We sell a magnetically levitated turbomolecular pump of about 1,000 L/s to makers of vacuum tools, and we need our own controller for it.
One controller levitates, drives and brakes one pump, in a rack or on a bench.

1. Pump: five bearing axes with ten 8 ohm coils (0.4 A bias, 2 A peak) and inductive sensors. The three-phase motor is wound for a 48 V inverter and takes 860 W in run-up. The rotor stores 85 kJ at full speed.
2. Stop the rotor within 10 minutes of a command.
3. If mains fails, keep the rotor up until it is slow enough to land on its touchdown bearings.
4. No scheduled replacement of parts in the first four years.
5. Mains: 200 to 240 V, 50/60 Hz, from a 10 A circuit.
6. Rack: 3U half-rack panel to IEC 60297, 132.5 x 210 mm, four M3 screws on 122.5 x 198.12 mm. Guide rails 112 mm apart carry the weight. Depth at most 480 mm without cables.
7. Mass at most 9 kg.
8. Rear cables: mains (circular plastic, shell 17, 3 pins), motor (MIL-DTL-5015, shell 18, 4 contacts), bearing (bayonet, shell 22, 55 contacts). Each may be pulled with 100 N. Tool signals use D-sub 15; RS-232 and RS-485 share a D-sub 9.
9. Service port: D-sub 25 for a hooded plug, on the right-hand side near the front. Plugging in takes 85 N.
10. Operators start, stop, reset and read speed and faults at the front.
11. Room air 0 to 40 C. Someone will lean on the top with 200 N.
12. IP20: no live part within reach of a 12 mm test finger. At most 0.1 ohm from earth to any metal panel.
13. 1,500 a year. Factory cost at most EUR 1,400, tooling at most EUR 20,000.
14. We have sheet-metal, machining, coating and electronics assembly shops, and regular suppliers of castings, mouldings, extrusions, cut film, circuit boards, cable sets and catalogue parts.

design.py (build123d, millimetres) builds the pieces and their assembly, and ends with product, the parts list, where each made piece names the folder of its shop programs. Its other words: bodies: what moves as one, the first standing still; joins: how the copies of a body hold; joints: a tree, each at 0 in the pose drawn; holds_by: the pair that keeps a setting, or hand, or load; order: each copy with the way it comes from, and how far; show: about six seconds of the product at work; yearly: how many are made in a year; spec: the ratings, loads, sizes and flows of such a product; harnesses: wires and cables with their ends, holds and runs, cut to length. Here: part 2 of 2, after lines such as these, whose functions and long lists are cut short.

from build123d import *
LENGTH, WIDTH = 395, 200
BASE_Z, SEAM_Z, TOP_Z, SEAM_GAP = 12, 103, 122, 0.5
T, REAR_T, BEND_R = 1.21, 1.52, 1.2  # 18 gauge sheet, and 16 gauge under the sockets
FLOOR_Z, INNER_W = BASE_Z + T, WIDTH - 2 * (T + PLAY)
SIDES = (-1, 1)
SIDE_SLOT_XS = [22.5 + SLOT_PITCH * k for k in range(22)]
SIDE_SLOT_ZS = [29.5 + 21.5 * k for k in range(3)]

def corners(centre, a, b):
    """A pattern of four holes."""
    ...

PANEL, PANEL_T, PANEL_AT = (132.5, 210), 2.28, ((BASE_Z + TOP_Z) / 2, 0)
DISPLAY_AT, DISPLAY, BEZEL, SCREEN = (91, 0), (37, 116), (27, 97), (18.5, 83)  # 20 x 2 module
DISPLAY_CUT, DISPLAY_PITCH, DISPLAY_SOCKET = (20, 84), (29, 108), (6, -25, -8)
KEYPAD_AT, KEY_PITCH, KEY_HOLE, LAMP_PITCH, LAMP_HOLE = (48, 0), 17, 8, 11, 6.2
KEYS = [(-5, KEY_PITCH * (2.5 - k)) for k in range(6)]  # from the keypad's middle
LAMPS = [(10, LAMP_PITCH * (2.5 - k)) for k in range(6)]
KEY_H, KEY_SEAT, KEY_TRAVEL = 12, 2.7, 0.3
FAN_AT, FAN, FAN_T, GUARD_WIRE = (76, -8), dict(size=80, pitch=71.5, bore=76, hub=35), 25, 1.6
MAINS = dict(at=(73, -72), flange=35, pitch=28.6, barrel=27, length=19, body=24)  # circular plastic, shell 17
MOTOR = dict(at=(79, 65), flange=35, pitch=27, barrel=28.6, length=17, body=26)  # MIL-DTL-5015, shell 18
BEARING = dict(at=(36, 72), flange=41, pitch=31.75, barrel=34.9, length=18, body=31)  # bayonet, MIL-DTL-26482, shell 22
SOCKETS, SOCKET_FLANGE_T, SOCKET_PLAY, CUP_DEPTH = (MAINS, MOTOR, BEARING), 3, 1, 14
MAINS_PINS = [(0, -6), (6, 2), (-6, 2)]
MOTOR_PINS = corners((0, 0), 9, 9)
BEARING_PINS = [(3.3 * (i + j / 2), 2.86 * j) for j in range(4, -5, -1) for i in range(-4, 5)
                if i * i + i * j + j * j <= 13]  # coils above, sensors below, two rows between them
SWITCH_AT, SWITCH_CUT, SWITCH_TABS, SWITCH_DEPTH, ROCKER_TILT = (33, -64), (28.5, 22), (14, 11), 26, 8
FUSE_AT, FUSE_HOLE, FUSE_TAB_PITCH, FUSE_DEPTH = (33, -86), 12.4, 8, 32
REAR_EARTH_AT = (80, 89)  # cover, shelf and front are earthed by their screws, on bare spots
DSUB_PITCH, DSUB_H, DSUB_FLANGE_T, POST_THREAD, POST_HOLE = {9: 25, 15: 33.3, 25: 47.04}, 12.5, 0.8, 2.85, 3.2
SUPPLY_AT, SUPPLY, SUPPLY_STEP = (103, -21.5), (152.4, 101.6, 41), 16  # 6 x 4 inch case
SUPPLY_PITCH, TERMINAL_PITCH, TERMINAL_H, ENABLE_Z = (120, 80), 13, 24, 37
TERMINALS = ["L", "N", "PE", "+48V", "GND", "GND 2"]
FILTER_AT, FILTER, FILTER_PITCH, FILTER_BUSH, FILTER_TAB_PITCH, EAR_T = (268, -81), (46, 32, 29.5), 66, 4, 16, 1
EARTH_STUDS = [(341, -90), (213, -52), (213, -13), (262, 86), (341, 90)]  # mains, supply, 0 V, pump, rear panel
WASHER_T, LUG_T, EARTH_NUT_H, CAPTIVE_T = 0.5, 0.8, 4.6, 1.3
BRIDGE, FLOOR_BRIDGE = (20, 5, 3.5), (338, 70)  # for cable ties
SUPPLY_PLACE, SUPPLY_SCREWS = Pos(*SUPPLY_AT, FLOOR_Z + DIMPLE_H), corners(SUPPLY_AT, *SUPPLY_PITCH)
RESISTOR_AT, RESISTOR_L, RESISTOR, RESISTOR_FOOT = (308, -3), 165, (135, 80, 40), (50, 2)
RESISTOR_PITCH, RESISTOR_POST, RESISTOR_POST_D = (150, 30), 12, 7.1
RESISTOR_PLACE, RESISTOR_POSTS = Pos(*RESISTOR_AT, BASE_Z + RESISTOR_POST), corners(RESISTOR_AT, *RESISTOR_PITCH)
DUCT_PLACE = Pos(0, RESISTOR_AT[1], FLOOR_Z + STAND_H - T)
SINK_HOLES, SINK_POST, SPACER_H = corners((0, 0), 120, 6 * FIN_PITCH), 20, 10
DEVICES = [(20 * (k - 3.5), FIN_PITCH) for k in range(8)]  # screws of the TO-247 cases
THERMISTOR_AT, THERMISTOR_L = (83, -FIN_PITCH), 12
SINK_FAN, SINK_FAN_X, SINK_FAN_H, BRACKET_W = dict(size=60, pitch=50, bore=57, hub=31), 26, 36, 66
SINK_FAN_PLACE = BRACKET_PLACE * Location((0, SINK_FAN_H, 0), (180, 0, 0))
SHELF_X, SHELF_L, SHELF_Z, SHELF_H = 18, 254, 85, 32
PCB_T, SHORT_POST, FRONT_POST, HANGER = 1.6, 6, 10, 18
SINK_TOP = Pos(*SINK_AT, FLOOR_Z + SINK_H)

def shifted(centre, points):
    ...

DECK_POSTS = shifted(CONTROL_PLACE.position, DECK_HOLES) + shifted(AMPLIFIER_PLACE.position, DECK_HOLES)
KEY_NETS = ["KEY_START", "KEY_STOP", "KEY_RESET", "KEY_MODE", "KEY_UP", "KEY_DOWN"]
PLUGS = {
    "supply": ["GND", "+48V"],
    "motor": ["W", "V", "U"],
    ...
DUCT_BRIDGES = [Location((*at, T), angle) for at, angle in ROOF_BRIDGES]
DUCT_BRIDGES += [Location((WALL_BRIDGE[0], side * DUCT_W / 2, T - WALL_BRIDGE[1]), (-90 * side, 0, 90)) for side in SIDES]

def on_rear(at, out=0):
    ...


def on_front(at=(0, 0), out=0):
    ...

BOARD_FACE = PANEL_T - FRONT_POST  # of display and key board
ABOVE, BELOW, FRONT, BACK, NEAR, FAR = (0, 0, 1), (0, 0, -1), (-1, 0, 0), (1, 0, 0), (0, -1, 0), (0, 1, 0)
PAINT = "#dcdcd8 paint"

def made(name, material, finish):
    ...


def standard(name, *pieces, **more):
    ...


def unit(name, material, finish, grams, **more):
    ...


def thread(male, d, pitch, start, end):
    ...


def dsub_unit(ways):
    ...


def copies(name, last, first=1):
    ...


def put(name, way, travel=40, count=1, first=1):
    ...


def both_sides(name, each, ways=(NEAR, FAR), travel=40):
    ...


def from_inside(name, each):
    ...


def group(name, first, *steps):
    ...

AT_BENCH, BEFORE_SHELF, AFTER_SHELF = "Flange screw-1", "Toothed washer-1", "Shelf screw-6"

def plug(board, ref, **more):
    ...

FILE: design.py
def contacts(copy, by, out, place, points):
    pins = [(place * Pos(*p)).position for p in points]
    return {"on": copy, "by": by, "out": out, "at": sum(pins, Vector()) / len(pins), "pins": dict(enumerate(pins, 1))}


def cups(copy, socket, pins):
    """Soldered and sleeved before the rear panel goes in."""
    return contacts(copy, "solder", FRONT, on_rear(socket["at"], -CUP_DEPTH), pins) | {"after": AT_BENCH}


def leads(copy, out, place, count, row=(0, 1.5, 0)):
    return contacts(copy, "lead", out, Pos(place.position), [Vector(row) * (k - (count - 1) / 2) for k in range(count)])


def switch_tabs(level, *sides):
    return contacts("Mains switch-1", "spade 6.3", FRONT, on_rear(SWITCH_AT, 8 - SWITCH_DEPTH),
                    [(side * SWITCH_TABS[1] / 2, level * SWITCH_TABS[0] / 2) for side in sides])


def fuse_tab(level):
    return contacts("Fuse holder-1", "spade 4.8", FRONT, on_rear(FUSE_AT, 5 - FUSE_DEPTH), [(0, level * FUSE_TAB_PITCH / 2)])


def filter_tabs(end, out):
    return contacts(f"Filter terminals-{end}", "spade 6.3", out, Pos(*FILTER_AT, FLOOR_Z + FILTER[2] / 2),
                    [(out[0] * (FILTER[0] / 2 + FILTER_BUSH), side * FILTER_TAB_PITCH / 2) for side in SIDES])


def terminals(*names):
    ys = [(TERMINALS.index(name) - (len(TERMINALS) - 1) / 2) * TERMINAL_PITCH for name in names]
    return contacts("Terminal strip-1", "fork", BACK, SUPPLY_PLACE,
                    [((SUPPLY[0] + SUPPLY_STEP) / 2, y, TERMINAL_H) for y in ys]) | {"row": ABOVE}


def resistor_leads(side):
    return leads("Brake resistor-1", FRONT, RESISTOR_PLACE * Pos(-RESISTOR[0] / 2, side * RESISTOR[1] / 4, 0.75 * RESISTOR[2]), 2)


def earth(k, out):
    return {"on": f"Earth stud-{k + 1}", "by": "ring M4", "at": (*EARTH_STUDS[k], FLOOR_Z + WASHER_T), "out": out, "row": ABOVE}


def tie(copy, place, bundle):
    return {"tie": copy, "at": (place * Pos(0, 0, BRIDGE[2] + bundle / 2)).position, "along": place.x_axis.direction}


def harness(name, after, wire, trunk, *branches, **cover):
    """wire: size and amps. trunk: the first end, then lengths, points and ties. Each branch: its nets, its further way, its end."""
    colours = {"L": "brown", "L_FUSED": "brown", "N": "blue", "PE": "green-yellow", "GND": "black", "+48V": "red", "+24V": "red"}
    (size, amps), (first, *way) = wire, trunk
    ends, runs, wires = {"a": first}, [{"via": ["a", *way], **cover}], []
    for k, (nets, *further, last) in enumerate(branches):
        ends[f"b{k}"] = last
        if further:
            runs.append([way[-1], *further, f"b{k}"])
        else:
            runs[0]["via"].append(f"b{k}")
        for pin, net in enumerate(nets, 1):
            wires.append([net, f"a.{len(wires) + 1}", f"b{k}.{pin}", f"{size} {colours.get(net, 'white')}", amps])
    holds = {stop: HOLDS[stop] for stop in way if stop in HOLDS}
    return {"name": name, "after": after, "ends": ends, "holds": holds, "runs": runs, "wires": wires}


BUNDLES = {"drive": 6, "sensors": 6, "fan": 3.5, "mains": 7.5, "coils": 8}  # their diameters, at the duct's bridges in turn
HOLDS = {**{name: tie("Brake duct-1", DUCT_PLACE * place, d) for (name, d), place in zip(BUNDLES.items(), DUCT_BRIDGES)},
         "floor": tie("Chassis-1", Pos(*FLOOR_BRIDGE, FLOOR_Z), BUNDLES["sensors"]),
         "motor": {"at": (295, 70, 60), "along": BACK}}
MAINS_WIRE, SIGNAL_WIRE = ("AWG18 600 V", 6), ("AWG26", 0.1)
SENSOR_CORES = PLUGS["sensors"][:17]  # eight twisted pairs, and the screen's drain wire
HARNESSES = [
    # Live and neutral are sleeved together and tied, so that neither can stray if it comes off
    harness("Mains", BEFORE_SHELF, MAINS_WIRE, [cups("Mains inlet-1", MAINS, MAINS_PINS), 51, "mains"],
            (["L"], 47, fuse_tab(1)), (["N"], 37, switch_tabs(1, 1)), (["PE"], 72, earth(0, FRONT)), cover="sleeve"),
    harness("Fuse link", BEFORE_SHELF, MAINS_WIRE, [fuse_tab(-1), 40], (["L_FUSED"], switch_tabs(1, -1))),
    harness("Switched mains", BEFORE_SHELF, MAINS_WIRE, [switch_tabs(-1, *SIDES), 63], (["L", "N"], filter_tabs(1, BACK)), cover="sleeve"),
    harness("Filtered mains", BEFORE_SHELF, MAINS_WIRE, [filter_tabs(2, FRONT), 53], (["L", "N"], terminals("L", "N")), cover="sleeve"),
    harness("Supply earth", BEFORE_SHELF, MAINS_WIRE, [terminals("PE"), 42], (["PE"], earth(1, FAR))),
    harness("0 V bond", BEFORE_SHELF, ("AWG12", 20), [terminals("GND 2"), 47], (["GND>PE"], earth(2, FAR))),
    harness("Rear earth", BEFORE_SHELF, MAINS_WIRE, [earth(4, BACK), 76], (["PE"], {
        "on": "Earth stud-6", "by": "ring M4", "at": on_rear(REAR_EARTH_AT, -REAR_T - WASHER_T).position, "out": BELOW, "row": FRONT,
        "after": "Toothed washer-6"})),
    harness("Bus", BEFORE_SHELF, ("AWG12", 20), [terminals(*PLUGS["supply"]), 47], (PLUGS["supply"], plug("Inverter", "J1"))),
    harness("Motor", BEFORE_SHELF, ("AWG12", 16), [cups("Motor socket-1", MOTOR, MOTOR_PINS), 95, "motor"],
            (PLUGS["motor"], 55, plug("Inverter", "J2")), (["PE"], 57, earth(3, BACK)), cover="ties"),
    harness("Brake", BEFORE_SHELF, ("AWG20 PTFE", 3.6), [resistor_leads(1), 70, (222, 25, 74)],
            (PLUGS["brake"], plug("Inverter", "J3", keyed="red housing and header"))),
    # The resistor's thermostat closes the supply's enable input: a chopper that stays on loses its source
    harness("Brake cut-out", BEFORE_SHELF, ("AWG24 PTFE", 0.01), [resistor_leads(-1), 65], (["SUPPLY_ON", "SUPPLY_RETURN"], {
        "on": "Power supply-1", "by": "JST PH 2", "at": (SUPPLY_PLACE * Pos(SUPPLY[0] / 2, 0, ENABLE_Z)).position,
        "out": BACK, "row": FAR}), cover="sleeve"),
    harness("Thermistor", BEFORE_SHELF, SIGNAL_WIRE,
            [leads("Thermistor-1", BACK, SINK_TOP * Pos(*THERMISTOR_AT) * Pos(THERMISTOR_L, 0, 2.2), 2), 40],
            (PLUGS["thermistor"], plug("Inverter", "J7"))),
    harness("Sink fan", BEFORE_SHELF, SIGNAL_WIRE,
            [leads("Sink fan frame-1", NEAR, SINK_FAN_PLACE * Pos(SINK_FAN["size"] / 2, -18, 4), 3, (1.5, 0, 0)), 60, (48, 24, 72)],
            (PLUGS["sink fan"], plug("Inverter", "J5"))),
    # The rear fan's lead leaves a strut inside the air opening, which passes its plug
    harness("Fan", AFTER_SHELF, ("AWG26", 0.25), [leads("Fan frame-1", FRONT, on_rear(FAN_AT) * Pos(0, 16), 3), 65, "fan", 115, (295, -18, 106)],
            (PLUGS["fan"], plug("Control", "J8")), cover="sleeve"),
    harness("Drive", AFTER_SHELF, ("AWG26", 0.5), [plug("Inverter", "J6", after=BEFORE_SHELF), 148, (230, 70, 77), (278, 52, 77), "drive", 50],
            (PLUGS["drive"], plug("Control", "J1"))),
    harness("Amplifier supply", AFTER_SHELF, ("AWG20", 3),
            [plug("Inverter", "J4", after=BEFORE_SHELF), 148, (270, 84, 78), (283, 72, 98), (285, 46, 105)],
            (PLUGS["24 V"], plug("Amplifier", "J1")), cover="sleeve"),
    harness("Coils", AFTER_SHELF, ("AWG24", 1), [plug("Amplifier", "J2"), 95, "coils", 55],
            (PLUGS["coils"], cups("Excitation socket-1", BEARING, BEARING_PINS[:len(PLUGS["coils"])])), cover="twisted"),
    {"name": "Sensors", "after": AFTER_SHELF, "runs": [["a", 64, "sensors", 205, (305, 58, 103), (305, 86, 60), "floor", 43, "b"]],
     "ends": {"a": plug("Control", "J2"), "b": cups("Excitation socket-1", BEARING, BEARING_PINS[::-1][:len(SENSOR_CORES)])},
     "holds": {name: HOLDS[name] for name in ("sensors", "floor")},
     "cables": [{"kind": "17x0.08 screened cable", "from": "a", "to": "b",
                 "cores": [[net, str(pin), str(pin), "white", 0.05] for pin, net in enumerate(SENSOR_CORES, 1)]}]},
    harness("Interface", AFTER_SHELF, SIGNAL_WIRE, [plug("Control", "J3"), 82], (PLUGS["interface"], plug("Interface", "J1"))),
    harness("Service", AFTER_SHELF, SIGNAL_WIRE, [plug("Service", "J1", after=BEFORE_SHELF), 105, (25, -80, 60), (28, -72, SHELF_Z)],
            (PLUGS["service"], plug("Control", "J5", keyed="blue housing and header"))),
    harness("Keys", AFTER_SHELF, SIGNAL_WIRE, [plug("Key", "J1", after="Front board screw-1"), 75, (28, -42, SHELF_Z)],
            (PLUGS["keys"], plug("Control", "J6"))),
    harness("Display", AFTER_SHELF, SIGNAL_WIRE, [plug("Control", "J7"), 55], (PLUGS["display"], {
        "on": "Display-1", "by": "JST PH 4", "at": (on_front(DISPLAY_AT, BOARD_FACE) * Pos(*DISPLAY_SOCKET)).position,
        "out": BACK, "row": FAR})),
    {"name": "Amplifier ribbon", "after": AFTER_SHELF, "runs": [["a", 33, "b"]],
     "ends": {"a": plug("Control", "J4", exit=FAR), "b": plug("Amplifier", "J3", exit=NEAR)},
     "cables": [{"kind": "ribbon 26-way", "from": "a", "to": "b", "amps": 0.05}]},
]

SUPPLY_NAME = "enclosed power supply 48 V 1000 W, limited to 21 A, with inrush limiter, enable input and fan, 152.4 x 101.6 x 41"
FILTER_NAME = "mains line filter 250 V 10 A, 6.3 mm tabs"
FAN_NAME = "axial fan 80 x 80 x 25, 24 V 5 W, 90 m3/h, intake over struts, with speed signal"
SINK_FAN_NAME = "axial fan 60 x 60 x 25, 24 V 2 W, 38 m3/h, intake over struts, with speed signal"
SWITCH_NAME = "snap-in mains rocker switch, 2-pole, 250 V 16 A, high inrush"
KEY_NAME = f"tact key switch, 12 square, {KEY_H} high, 2.6 N"
DISPLAY_NAME = "LCD module with I2C backpack, 20 x 2, 116 x 37, 5 V"

product = {
    "name": "Turbomolecular pump controller",
    "yearly": 1500,
    "pieces": {
        **made("Chassis", "steel DC01", PAINT),
        **made("Cover", "steel DC01", PAINT),
        **made("Front panel", "steel DC01", PAINT),
        **made("Rear panel", "steel DC01", PAINT),
        **made("Front frame", "galvanised steel DX51D", "zinc steel"),
        **made("Shelf", "galvanised steel DX51D", "zinc steel"),
        **made("Brake duct", "galvanised steel DX51D", "zinc steel"),
        **made("Fan bracket", "galvanised steel DX51D", "zinc steel"),
        **made("Port plate", "galvanised steel DX51D", "zinc steel"),
        **made("Overlay", "PET", "clear"),
        **made("Heat sink", "aluminium 6063-T6", "black anodised aluminium"),
        **made("Thermal pad", "silicone", "grey rubber"),  # ceramic-filled, on glass cloth
        **made("Inverter board", "FR4", "green"),
        **made("Amplifier board", "FR4", "green"),
        **made("Control board", "FR4", "green"),
        **made("Interface board", "FR4", "green"),
        **made("Key board", "FR4", "green"),
        **made("Service board", "FR4", "green"),
        **standard("ISO7045 M4x6", "Cover screw", "Port screw", "Shelf screw", "Rear screw", "Frame screw", "Supply screw",
                   finish="nickel"),
        **standard("ISO7045 M4x8", "Foot screw", "Resistor screw"),
        **standard("ISO7045 M4x30", "Fan screw", "Sink fan screw"),
        **standard("ISO7045 M3x6", "Service board screw", "Inverter screw", "Deck screw", "Interface screw", "Front board screw",
                   "Lug screw"),
        **standard("ISO7045 M3x8", "Flange screw"),
        **standard("ISO7045 M3x10", "Sink screw"),
        **standard(f"STANDOFF M3x{SHORT_POST}", "Floor standoff", "Shelf standoff"),
        **standard(f"STANDOFF M3x{FRONT_POST}", "Front standoff"),
        **standard(f"STANDOFF M3x{HANGER}", "Rear standoff"),
        **standard(f"STANDOFF M3x{SINK_POST}", "Sink standoff"),
        **standard(f"STANDOFF M4x{RESISTOR_POST}", "Resistor standoff"),
        **standard("CLINCH M3", "Clinch nut"),
        **standard("CLINCH M4", "Foot nut", "Port nut", "Shelf nut", "Rear nut", "Fan nut", "Frame nut", "Bracket nut"),
        **standard("STUD M3x8", "Panel stud", "Floor stud"),
        **standard("STUD M4x10", "Earth stud"),
        **standard("ISO4032 M3", "Panel nut", "Floor nut"),
        "Lamp": unit("indicator LED, 5 mm dome, green, 20 mA", "epoxy", "green, lit", 0.3),
        "Alarm lamp": unit("indicator LED, 5 mm dome, red, 20 mA", "epoxy", "red plastic", 0.3),
        **dict.fromkeys(("Top screw", "Tab screw"), unit("countersunk screw M4 x 6, cross recess, DIN 965", "steel", "nickel", 0.7, threads=[
            thread(True, 4, 0.7, (0, 0, -1.8), (0, 0, -6))])),
        "Device screw": unit("pan head screw M3 x 12 with captive spring washer and flat washer", "steel", "zinc steel", 1.1, threads=[
            thread(True, 3, 0.5, (0, 0, 0), (0, 0, CAPTIVE_T - 12))]),
        "Earth nut": unit("serrated flange nut M4, class 8, zinc plated", "steel, class 8", "zinc steel", 1.5, threads=[
            thread(False, 4, 0.7, (0, 0, 0), (0, 0, EARTH_NUT_H))]),
        "Toothed washer": unit("toothed lock washer M4, DIN 6798 A", "spring steel", "zinc steel", 0.1),
        "Spacer": unit("brass hexagon spacer M3 x 10 with a 6 mm stud", "brass", "brass", 2.2, threads=[
            thread(True, 3, 0.5, (0, 0, 0), (0, 0, -6)), thread(False, 3, 0.5, (0, 0, SPACER_H), (0, 0, SPACER_H - 6))]),
        **dict.fromkeys(("Port jack post", "Rear jack post"), unit("D-sub jack post 4-40 x 5", "brass", "nickel", 0.9, threads=[
            thread(True, POST_THREAD, 0.635, (0, 0, 0), (0, 0, -6))])),
        "Foot": unit("rubber foot 20 x 12 with steel washer, screw hole M4, 9 kg", "rubber", "black rubber", 4),
        "Edge strip": unit("self-adhesive rubber edge strip for 1.2 mm sheet, 48 long", "rubber", "black rubber", 0.7),
        "Service socket": dsub_unit(25),
        "Remote socket": dsub_unit(15),
        "Serial socket": dsub_unit(9),
        "Mains inlet": unit("circular mains inlet, shell 17, 3 pins, 250 V 16 A", "pa66", "black plastic", 20),
        "Motor socket": unit("circular socket MIL-DTL-5015 18-10, 4 contacts, 23 A", "aluminium", "#3c3f38 paint", 40),
        "Excitation socket": unit("circular bayonet socket, shell 22, 55 contacts, 5 A", "aluminium", "#39475a paint", 55),
        "Mains switch": unit(SWITCH_NAME, "pa66", "black plastic", 11),
        "Rocker": unit(SWITCH_NAME, "pa66", "black plastic", 3.6),
        "Fuse holder": unit("panel fuse holder with fuse 5 x 20, T 8 A 250 V", "pa66", "black plastic", 8, threads=[
            thread(True, 12, 1, (0, 0, 0), (0, 0, -10))]),
        "Holder nut": unit("panel nut M12 x 1, 15 across flats", "pa66", "black plastic", 0.4, threads=[
            thread(False, 12, 1, (0, 0, 0), (0, 0, 3))]),
        "Fan frame": unit(FAN_NAME, "pbt", "black plastic", 55),
        "Fan rotor": unit(FAN_NAME, "pbt", "black plastic", 35),
        "Sink fan frame": unit(SINK_FAN_NAME, "pbt", "black plastic", 36),
        "Sink fan rotor": unit(SINK_FAN_NAME, "pbt", "black plastic", 24),
        "Fan guard": unit("wire finger guard 80", "steel", "chrome", 22),
        "Power supply": unit(SUPPLY_NAME, "aluminium", "aluminium", 870, threads=[
            thread(False, 4, 0.7, (x, y, 0), (x, y, 6)) for x, y in corners((0, 0), *SUPPLY_PITCH)]),
        "Terminal strip": unit(SUPPLY_NAME, "pbt", "black plastic", 30),
        "Line filter": unit(FILTER_NAME, "steel", "zinc steel", 80),
        "Filter terminals": unit(FILTER_NAME, "pa66", "black plastic", 3),
        "Brake resistor": unit("aluminium-clad resistor 15 ohm 300 W, 165 x 80 x 40, with leads and a thermostat that opens at 160 C",
                               "aluminium", "aluminium", 950),
        "Thermistor": unit("NTC thermistor 10k in a ring lug M3, with leads", "brass", "tin", 1),
        "Transistor": unit("MOSFET IRFP4468, 100 V, TO-247", "epoxy", "black plastic", 6),
        "Display": unit(DISPLAY_NAME, "glass-filled epoxy board", "black", 35),
        "Screen": unit(DISPLAY_NAME, "glass", "green, lit", 25),
        "Key switch": unit(KEY_NAME, "pa6", "black plastic", 0.9),
        "Key button": unit(KEY_NAME, "pom", "grey plastic", 0.4),
    },
    "bodies": {"case": ["Chassis-1"], "fan": ["Fan rotor-1"], "sink fan": ["Sink fan rotor-1"], "rocker": ["Rocker-1"],
               **{key: [button] for key, button in zip(KEY_NETS, copies("Key button", len(KEYS)))}},
    "joins": [
        # These nuts, studs and standoffs are self-clinching: the sheet flows into a knurl and an undercut
        *[[copy, "Chassis-1", "press"] for copy in copies("Floor standoff", 4) + copies("Sink standoff", 4) + copies("Resistor standoff", 4)],
        *[[copy, "Chassis-1", "press"] for copy in copies("Foot nut", 4) + copies("Floor stud", 8) + copies("Earth stud", 5)],
        *[[copy, "Fan bracket-1", "press"] for copy in copies("Bracket nut", 4)],
        *[[copy, "Port plate-1", "press"] for copy in copies("Port nut", 2)],
        *[[copy, "Front frame-1", "press"] for copy in copies("Frame nut", 3)],
        *[[copy, "Shelf-1", "press"] for copy in copies("Shelf standoff", len(DECK_POSTS)) + copies("Shelf nut", 12)],
        *[[copy, "Rear panel-1", "press"] for copy in copies("Rear standoff", 2) + copies("Clinch nut", 12) + copies("Earth stud", 7, 6)],
        *[[copy, "Rear panel-1", "press"] for copy in copies("Rear nut", 9) + copies("Fan nut", 4)],
        *[[copy, "Front panel-1", "press"] for copy in copies("Front standoff", 8) + copies("Panel stud", 4)],
        *[[copy, "Inverter board-1", "solder"] for copy in copies("Transistor", len(DEVICES))],
        *[[copy, "Key board-1", "solder"] for copy in copies("Key switch", len(KEYS)) + copies("Lamp", len(LAMPS) - 1) + ["Alarm lamp-1"]],
        *[[copy, "Interface board-1", "solder"] for copy in ("Serial socket-1", "Remote socket-1")],
        ["Service socket-1", "Service board-1", "solder"],
        ["Mains switch-1", "Rear panel-1", "snap"],
        ["Overlay-1", "Front panel-1", "glue"],  # by its adhesive backing
        *[[copy, "Shelf-1", "glue"] for copy in copies("Edge strip", 2)],
    ],
    "joints": [
        {"name": "fan", "type": "hinge", "on": "case", "moves": "fan", "at": on_rear(FAN_AT).position, "axis": BACK},
        {"name": "sink fan", "type": "hinge", "on": "case", "moves": "sink fan", "at": SINK_FAN_PLACE.position, "axis": BACK},
        {"name": "power", "type": "hinge", "on": "case", "moves": "rocker", "at": on_rear(SWITCH_AT).position, "axis": NEAR,
         "range": [0, 2 * ROCKER_TILT], "holds_by": ["Mains switch-1", "Rocker-1"]},
        *[{"name": key, "type": "slide", "on": "case", "moves": key, "at": on_front(p).position, "axis": BACK,
           "range": [0, KEY_TRAVEL]} for key, p in zip(KEY_NETS, shifted(KEYPAD_AT, KEYS))],
    ],
    "order": [  # clinch parts are pressed in before their panel is coated
        {"put": ["Chassis-1"]},
        put("Floor standoff", BELOW, count=4), put("Sink standoff", BELOW, count=4), put("Resistor standoff", BELOW, count=4),
        put("Earth stud", BELOW, count=5), put("Floor stud", BELOW, count=8), put("Foot nut", ABOVE, 100, 4),
        put("Foot", BELOW, count=4), put("Foot screw", BELOW, count=4),
        group("port", "Port plate", put("Port nut", FAR, count=2)),
        put("@port", ABOVE, 100), put("Port screw", NEAR, count=2),
        group("service", "Service board", put("Service socket", ABOVE), put("Port jack post", NEAR, count=2)),
        {"put": ["@service"], "path": [(0, 10, 0), (0, 0, 100)]}, put("Service board screw", ABOVE, 100, 4),
        put("Brake resistor", ABOVE, 100), put("Resistor screw", ABOVE, 100, 4), put("Brake duct", ABOVE, 100),
        group("blower", "Fan bracket", put("Bracket nut", FRONT, count=4),
              {"put": ["Sink fan frame-1", "Sink fan rotor-1"], "from": BACK, "travel": 40}, put("Sink fan screw", BACK, count=4)),
        put("@blower", ABOVE, 100),
        {"put": ["Line filter-1", *copies("Filter terminals", 2)], "from": ABOVE, "travel": 100}, put("Floor nut", ABOVE, 100, 8),
        {"put": ["Power supply-1", "Terminal strip-1"], "from": ABOVE, "travel": 100}, put("Supply screw", BELOW, count=4),
        put("Heat sink", ABOVE, 100), put("Sink screw", ABOVE, 100, 4), put("Spacer", ABOVE, 100, 4),
        put("Thermal pad", ABOVE, 100), put("Thermistor", ABOVE, 100), put("Lug screw", ABOVE, 100),
        group("inverter", "Inverter board", put("Transistor", BELOW, count=8)),  # soldered on a jig that pins their screw holes
        put("@inverter", ABOVE, 100), put("Device screw", ABOVE, 100, 8), put("Inverter screw", ABOVE, 100, 4),
        group("interface", "Interface board", put("Serial socket", ABOVE), put("Remote socket", ABOVE)),
        group("rear", "Rear panel", put("Rear standoff", ABOVE, count=2), put("Clinch nut", FRONT, count=12),
              *from_inside("Rear nut", 3), put("Rear nut", BELOW, 10, first=7), put("Rear nut", ABOVE, 10, 2, first=8),
              put("Fan nut", FRONT, count=4),
              put("Earth stud", BACK, first=6), put("Toothed washer", FRONT, first=6), put("Earth nut", FRONT, first=6),
              put("Earth stud", FRONT, first=7),
              put("Fuse holder", BACK), put("Holder nut", FRONT),
              {"put": ["Mains switch-1", "Rocker-1"], "from": BACK, "travel": 40},
              put("@interface", FRONT), put("Rear jack post", BACK, count=4), put("Interface screw", BELOW, 10, 2),
              put("Mains inlet", BACK), put("Motor socket", BACK), put("Excitation socket", BACK),
              put("Flange screw", BACK, count=12),
              {"put": ["Fan frame-1", "Fan rotor-1"], "from": BACK, "travel": 40},
              put("Fan guard", BACK), put("Fan screw", BACK, count=4)),
        put("@rear", BACK, 60), *both_sides("Rear screw", 2), put("Tab screw", BELOW, count=2),
        put("Toothed washer", ABOVE, 120, 5), put("Earth nut", ABOVE, 120, 5),
        put("Toothed washer", BACK, first=7), put("Earth nut", BACK, first=7),
        group("keypad", "Key board",
              *[{"put": [f"Key switch-{k + 1}", f"Key button-{k + 1}"], "from": FRONT, "travel": 20} for k in range(len(KEYS))],
              put("Lamp", FRONT, count=len(LAMPS) - 1), put("Alarm lamp", FRONT)),
        group("frame", "Front frame", *from_inside("Frame nut", 1), put("Frame nut", BELOW, 10, first=3)),
        group("front", "Front panel", put("Panel stud", FRONT, count=4), put("Front standoff", FRONT, count=8),
              put("Overlay", FRONT), put("@frame", BACK), put("Panel nut", BACK, count=4),
              {"put": ["Display-1", "Screen-1"], "from": BACK, "travel": 40},
              put("@keypad", BACK), put("Front board screw", BACK, count=8)),
        put("@front", FRONT), *both_sides("Frame screw", 1),
        group("deck", "Shelf", put("Shelf standoff", BELOW, count=len(DECK_POSTS)), *from_inside("Shelf nut", 6),
              put("Edge strip", FRONT), put("Edge strip", BACK, first=2), put("Control board", ABOVE), put("Amplifier board", ABOVE),
              put("Deck screw", ABOVE, count=len(DECK_POSTS))),
        put("@deck", ABOVE, 60), *both_sides("Shelf screw", 3),
        put("Cover", ABOVE), *both_sides("Cover screw", 4), put("Top screw", ABOVE, count=2),
    ],
    "harnesses": HARNESSES,
    "show": [
        {"move": {"power": 2 * ROCKER_TILT}, "seconds": 0.6},
        {"light": True, "seconds": 0.6},
        *[{"move": {"fan": turn, "sink fan": turn, "KEY_START": key}, "seconds": seconds, "steady": True}
          for turn, key, seconds in ((720, 0, 1.2), (1080, KEY_TRAVEL, 0.6), (1440, 0, 0.6), (2880, 0, 2.4))],
    ],
    "spec": {
        "volts": 230, "watts": 1200, "ip": 20, "range_c": [0, 40], "size": [None, PANEL[1], None],
        "grams": 7400,
        "flows": [{"of": "cooling air", "bar": 0, "in": (SIDE_SLOT_XS[-1], T - WIDTH / 2, SIDE_SLOT_ZS[-1]),
                   "out": on_rear(FAN_AT, -REAR_T).position}],
        "loads": [{"on": "Cover-1", "newtons": 200, "way": BELOW, "at": (LENGTH / 2, 0, TOP_Z)},  # a leaning hand
                  {"on": "Service socket-1", "newtons": 85, "way": FAR},  # its plug going in
                  *[{"on": socket, "newtons": 100, "way": BACK}  # a pull on its cable
                    for socket in ("Mains inlet-1", "Motor socket-1", "Excitation socket-1")]],
        "mates": [["Front panel-1", "half rack 3U"], ["Service socket-1", "D-sub 25"], ["Remote socket-1", "D-sub 15"],
                  ["Serial socket-1", "D-sub 9"], ["Mains inlet-1", "circular shell 17"],
                  ["Motor socket-1", "circular shell 18"], ["Excitation socket-1", "circular bayonet shell 22"]],
    },
}
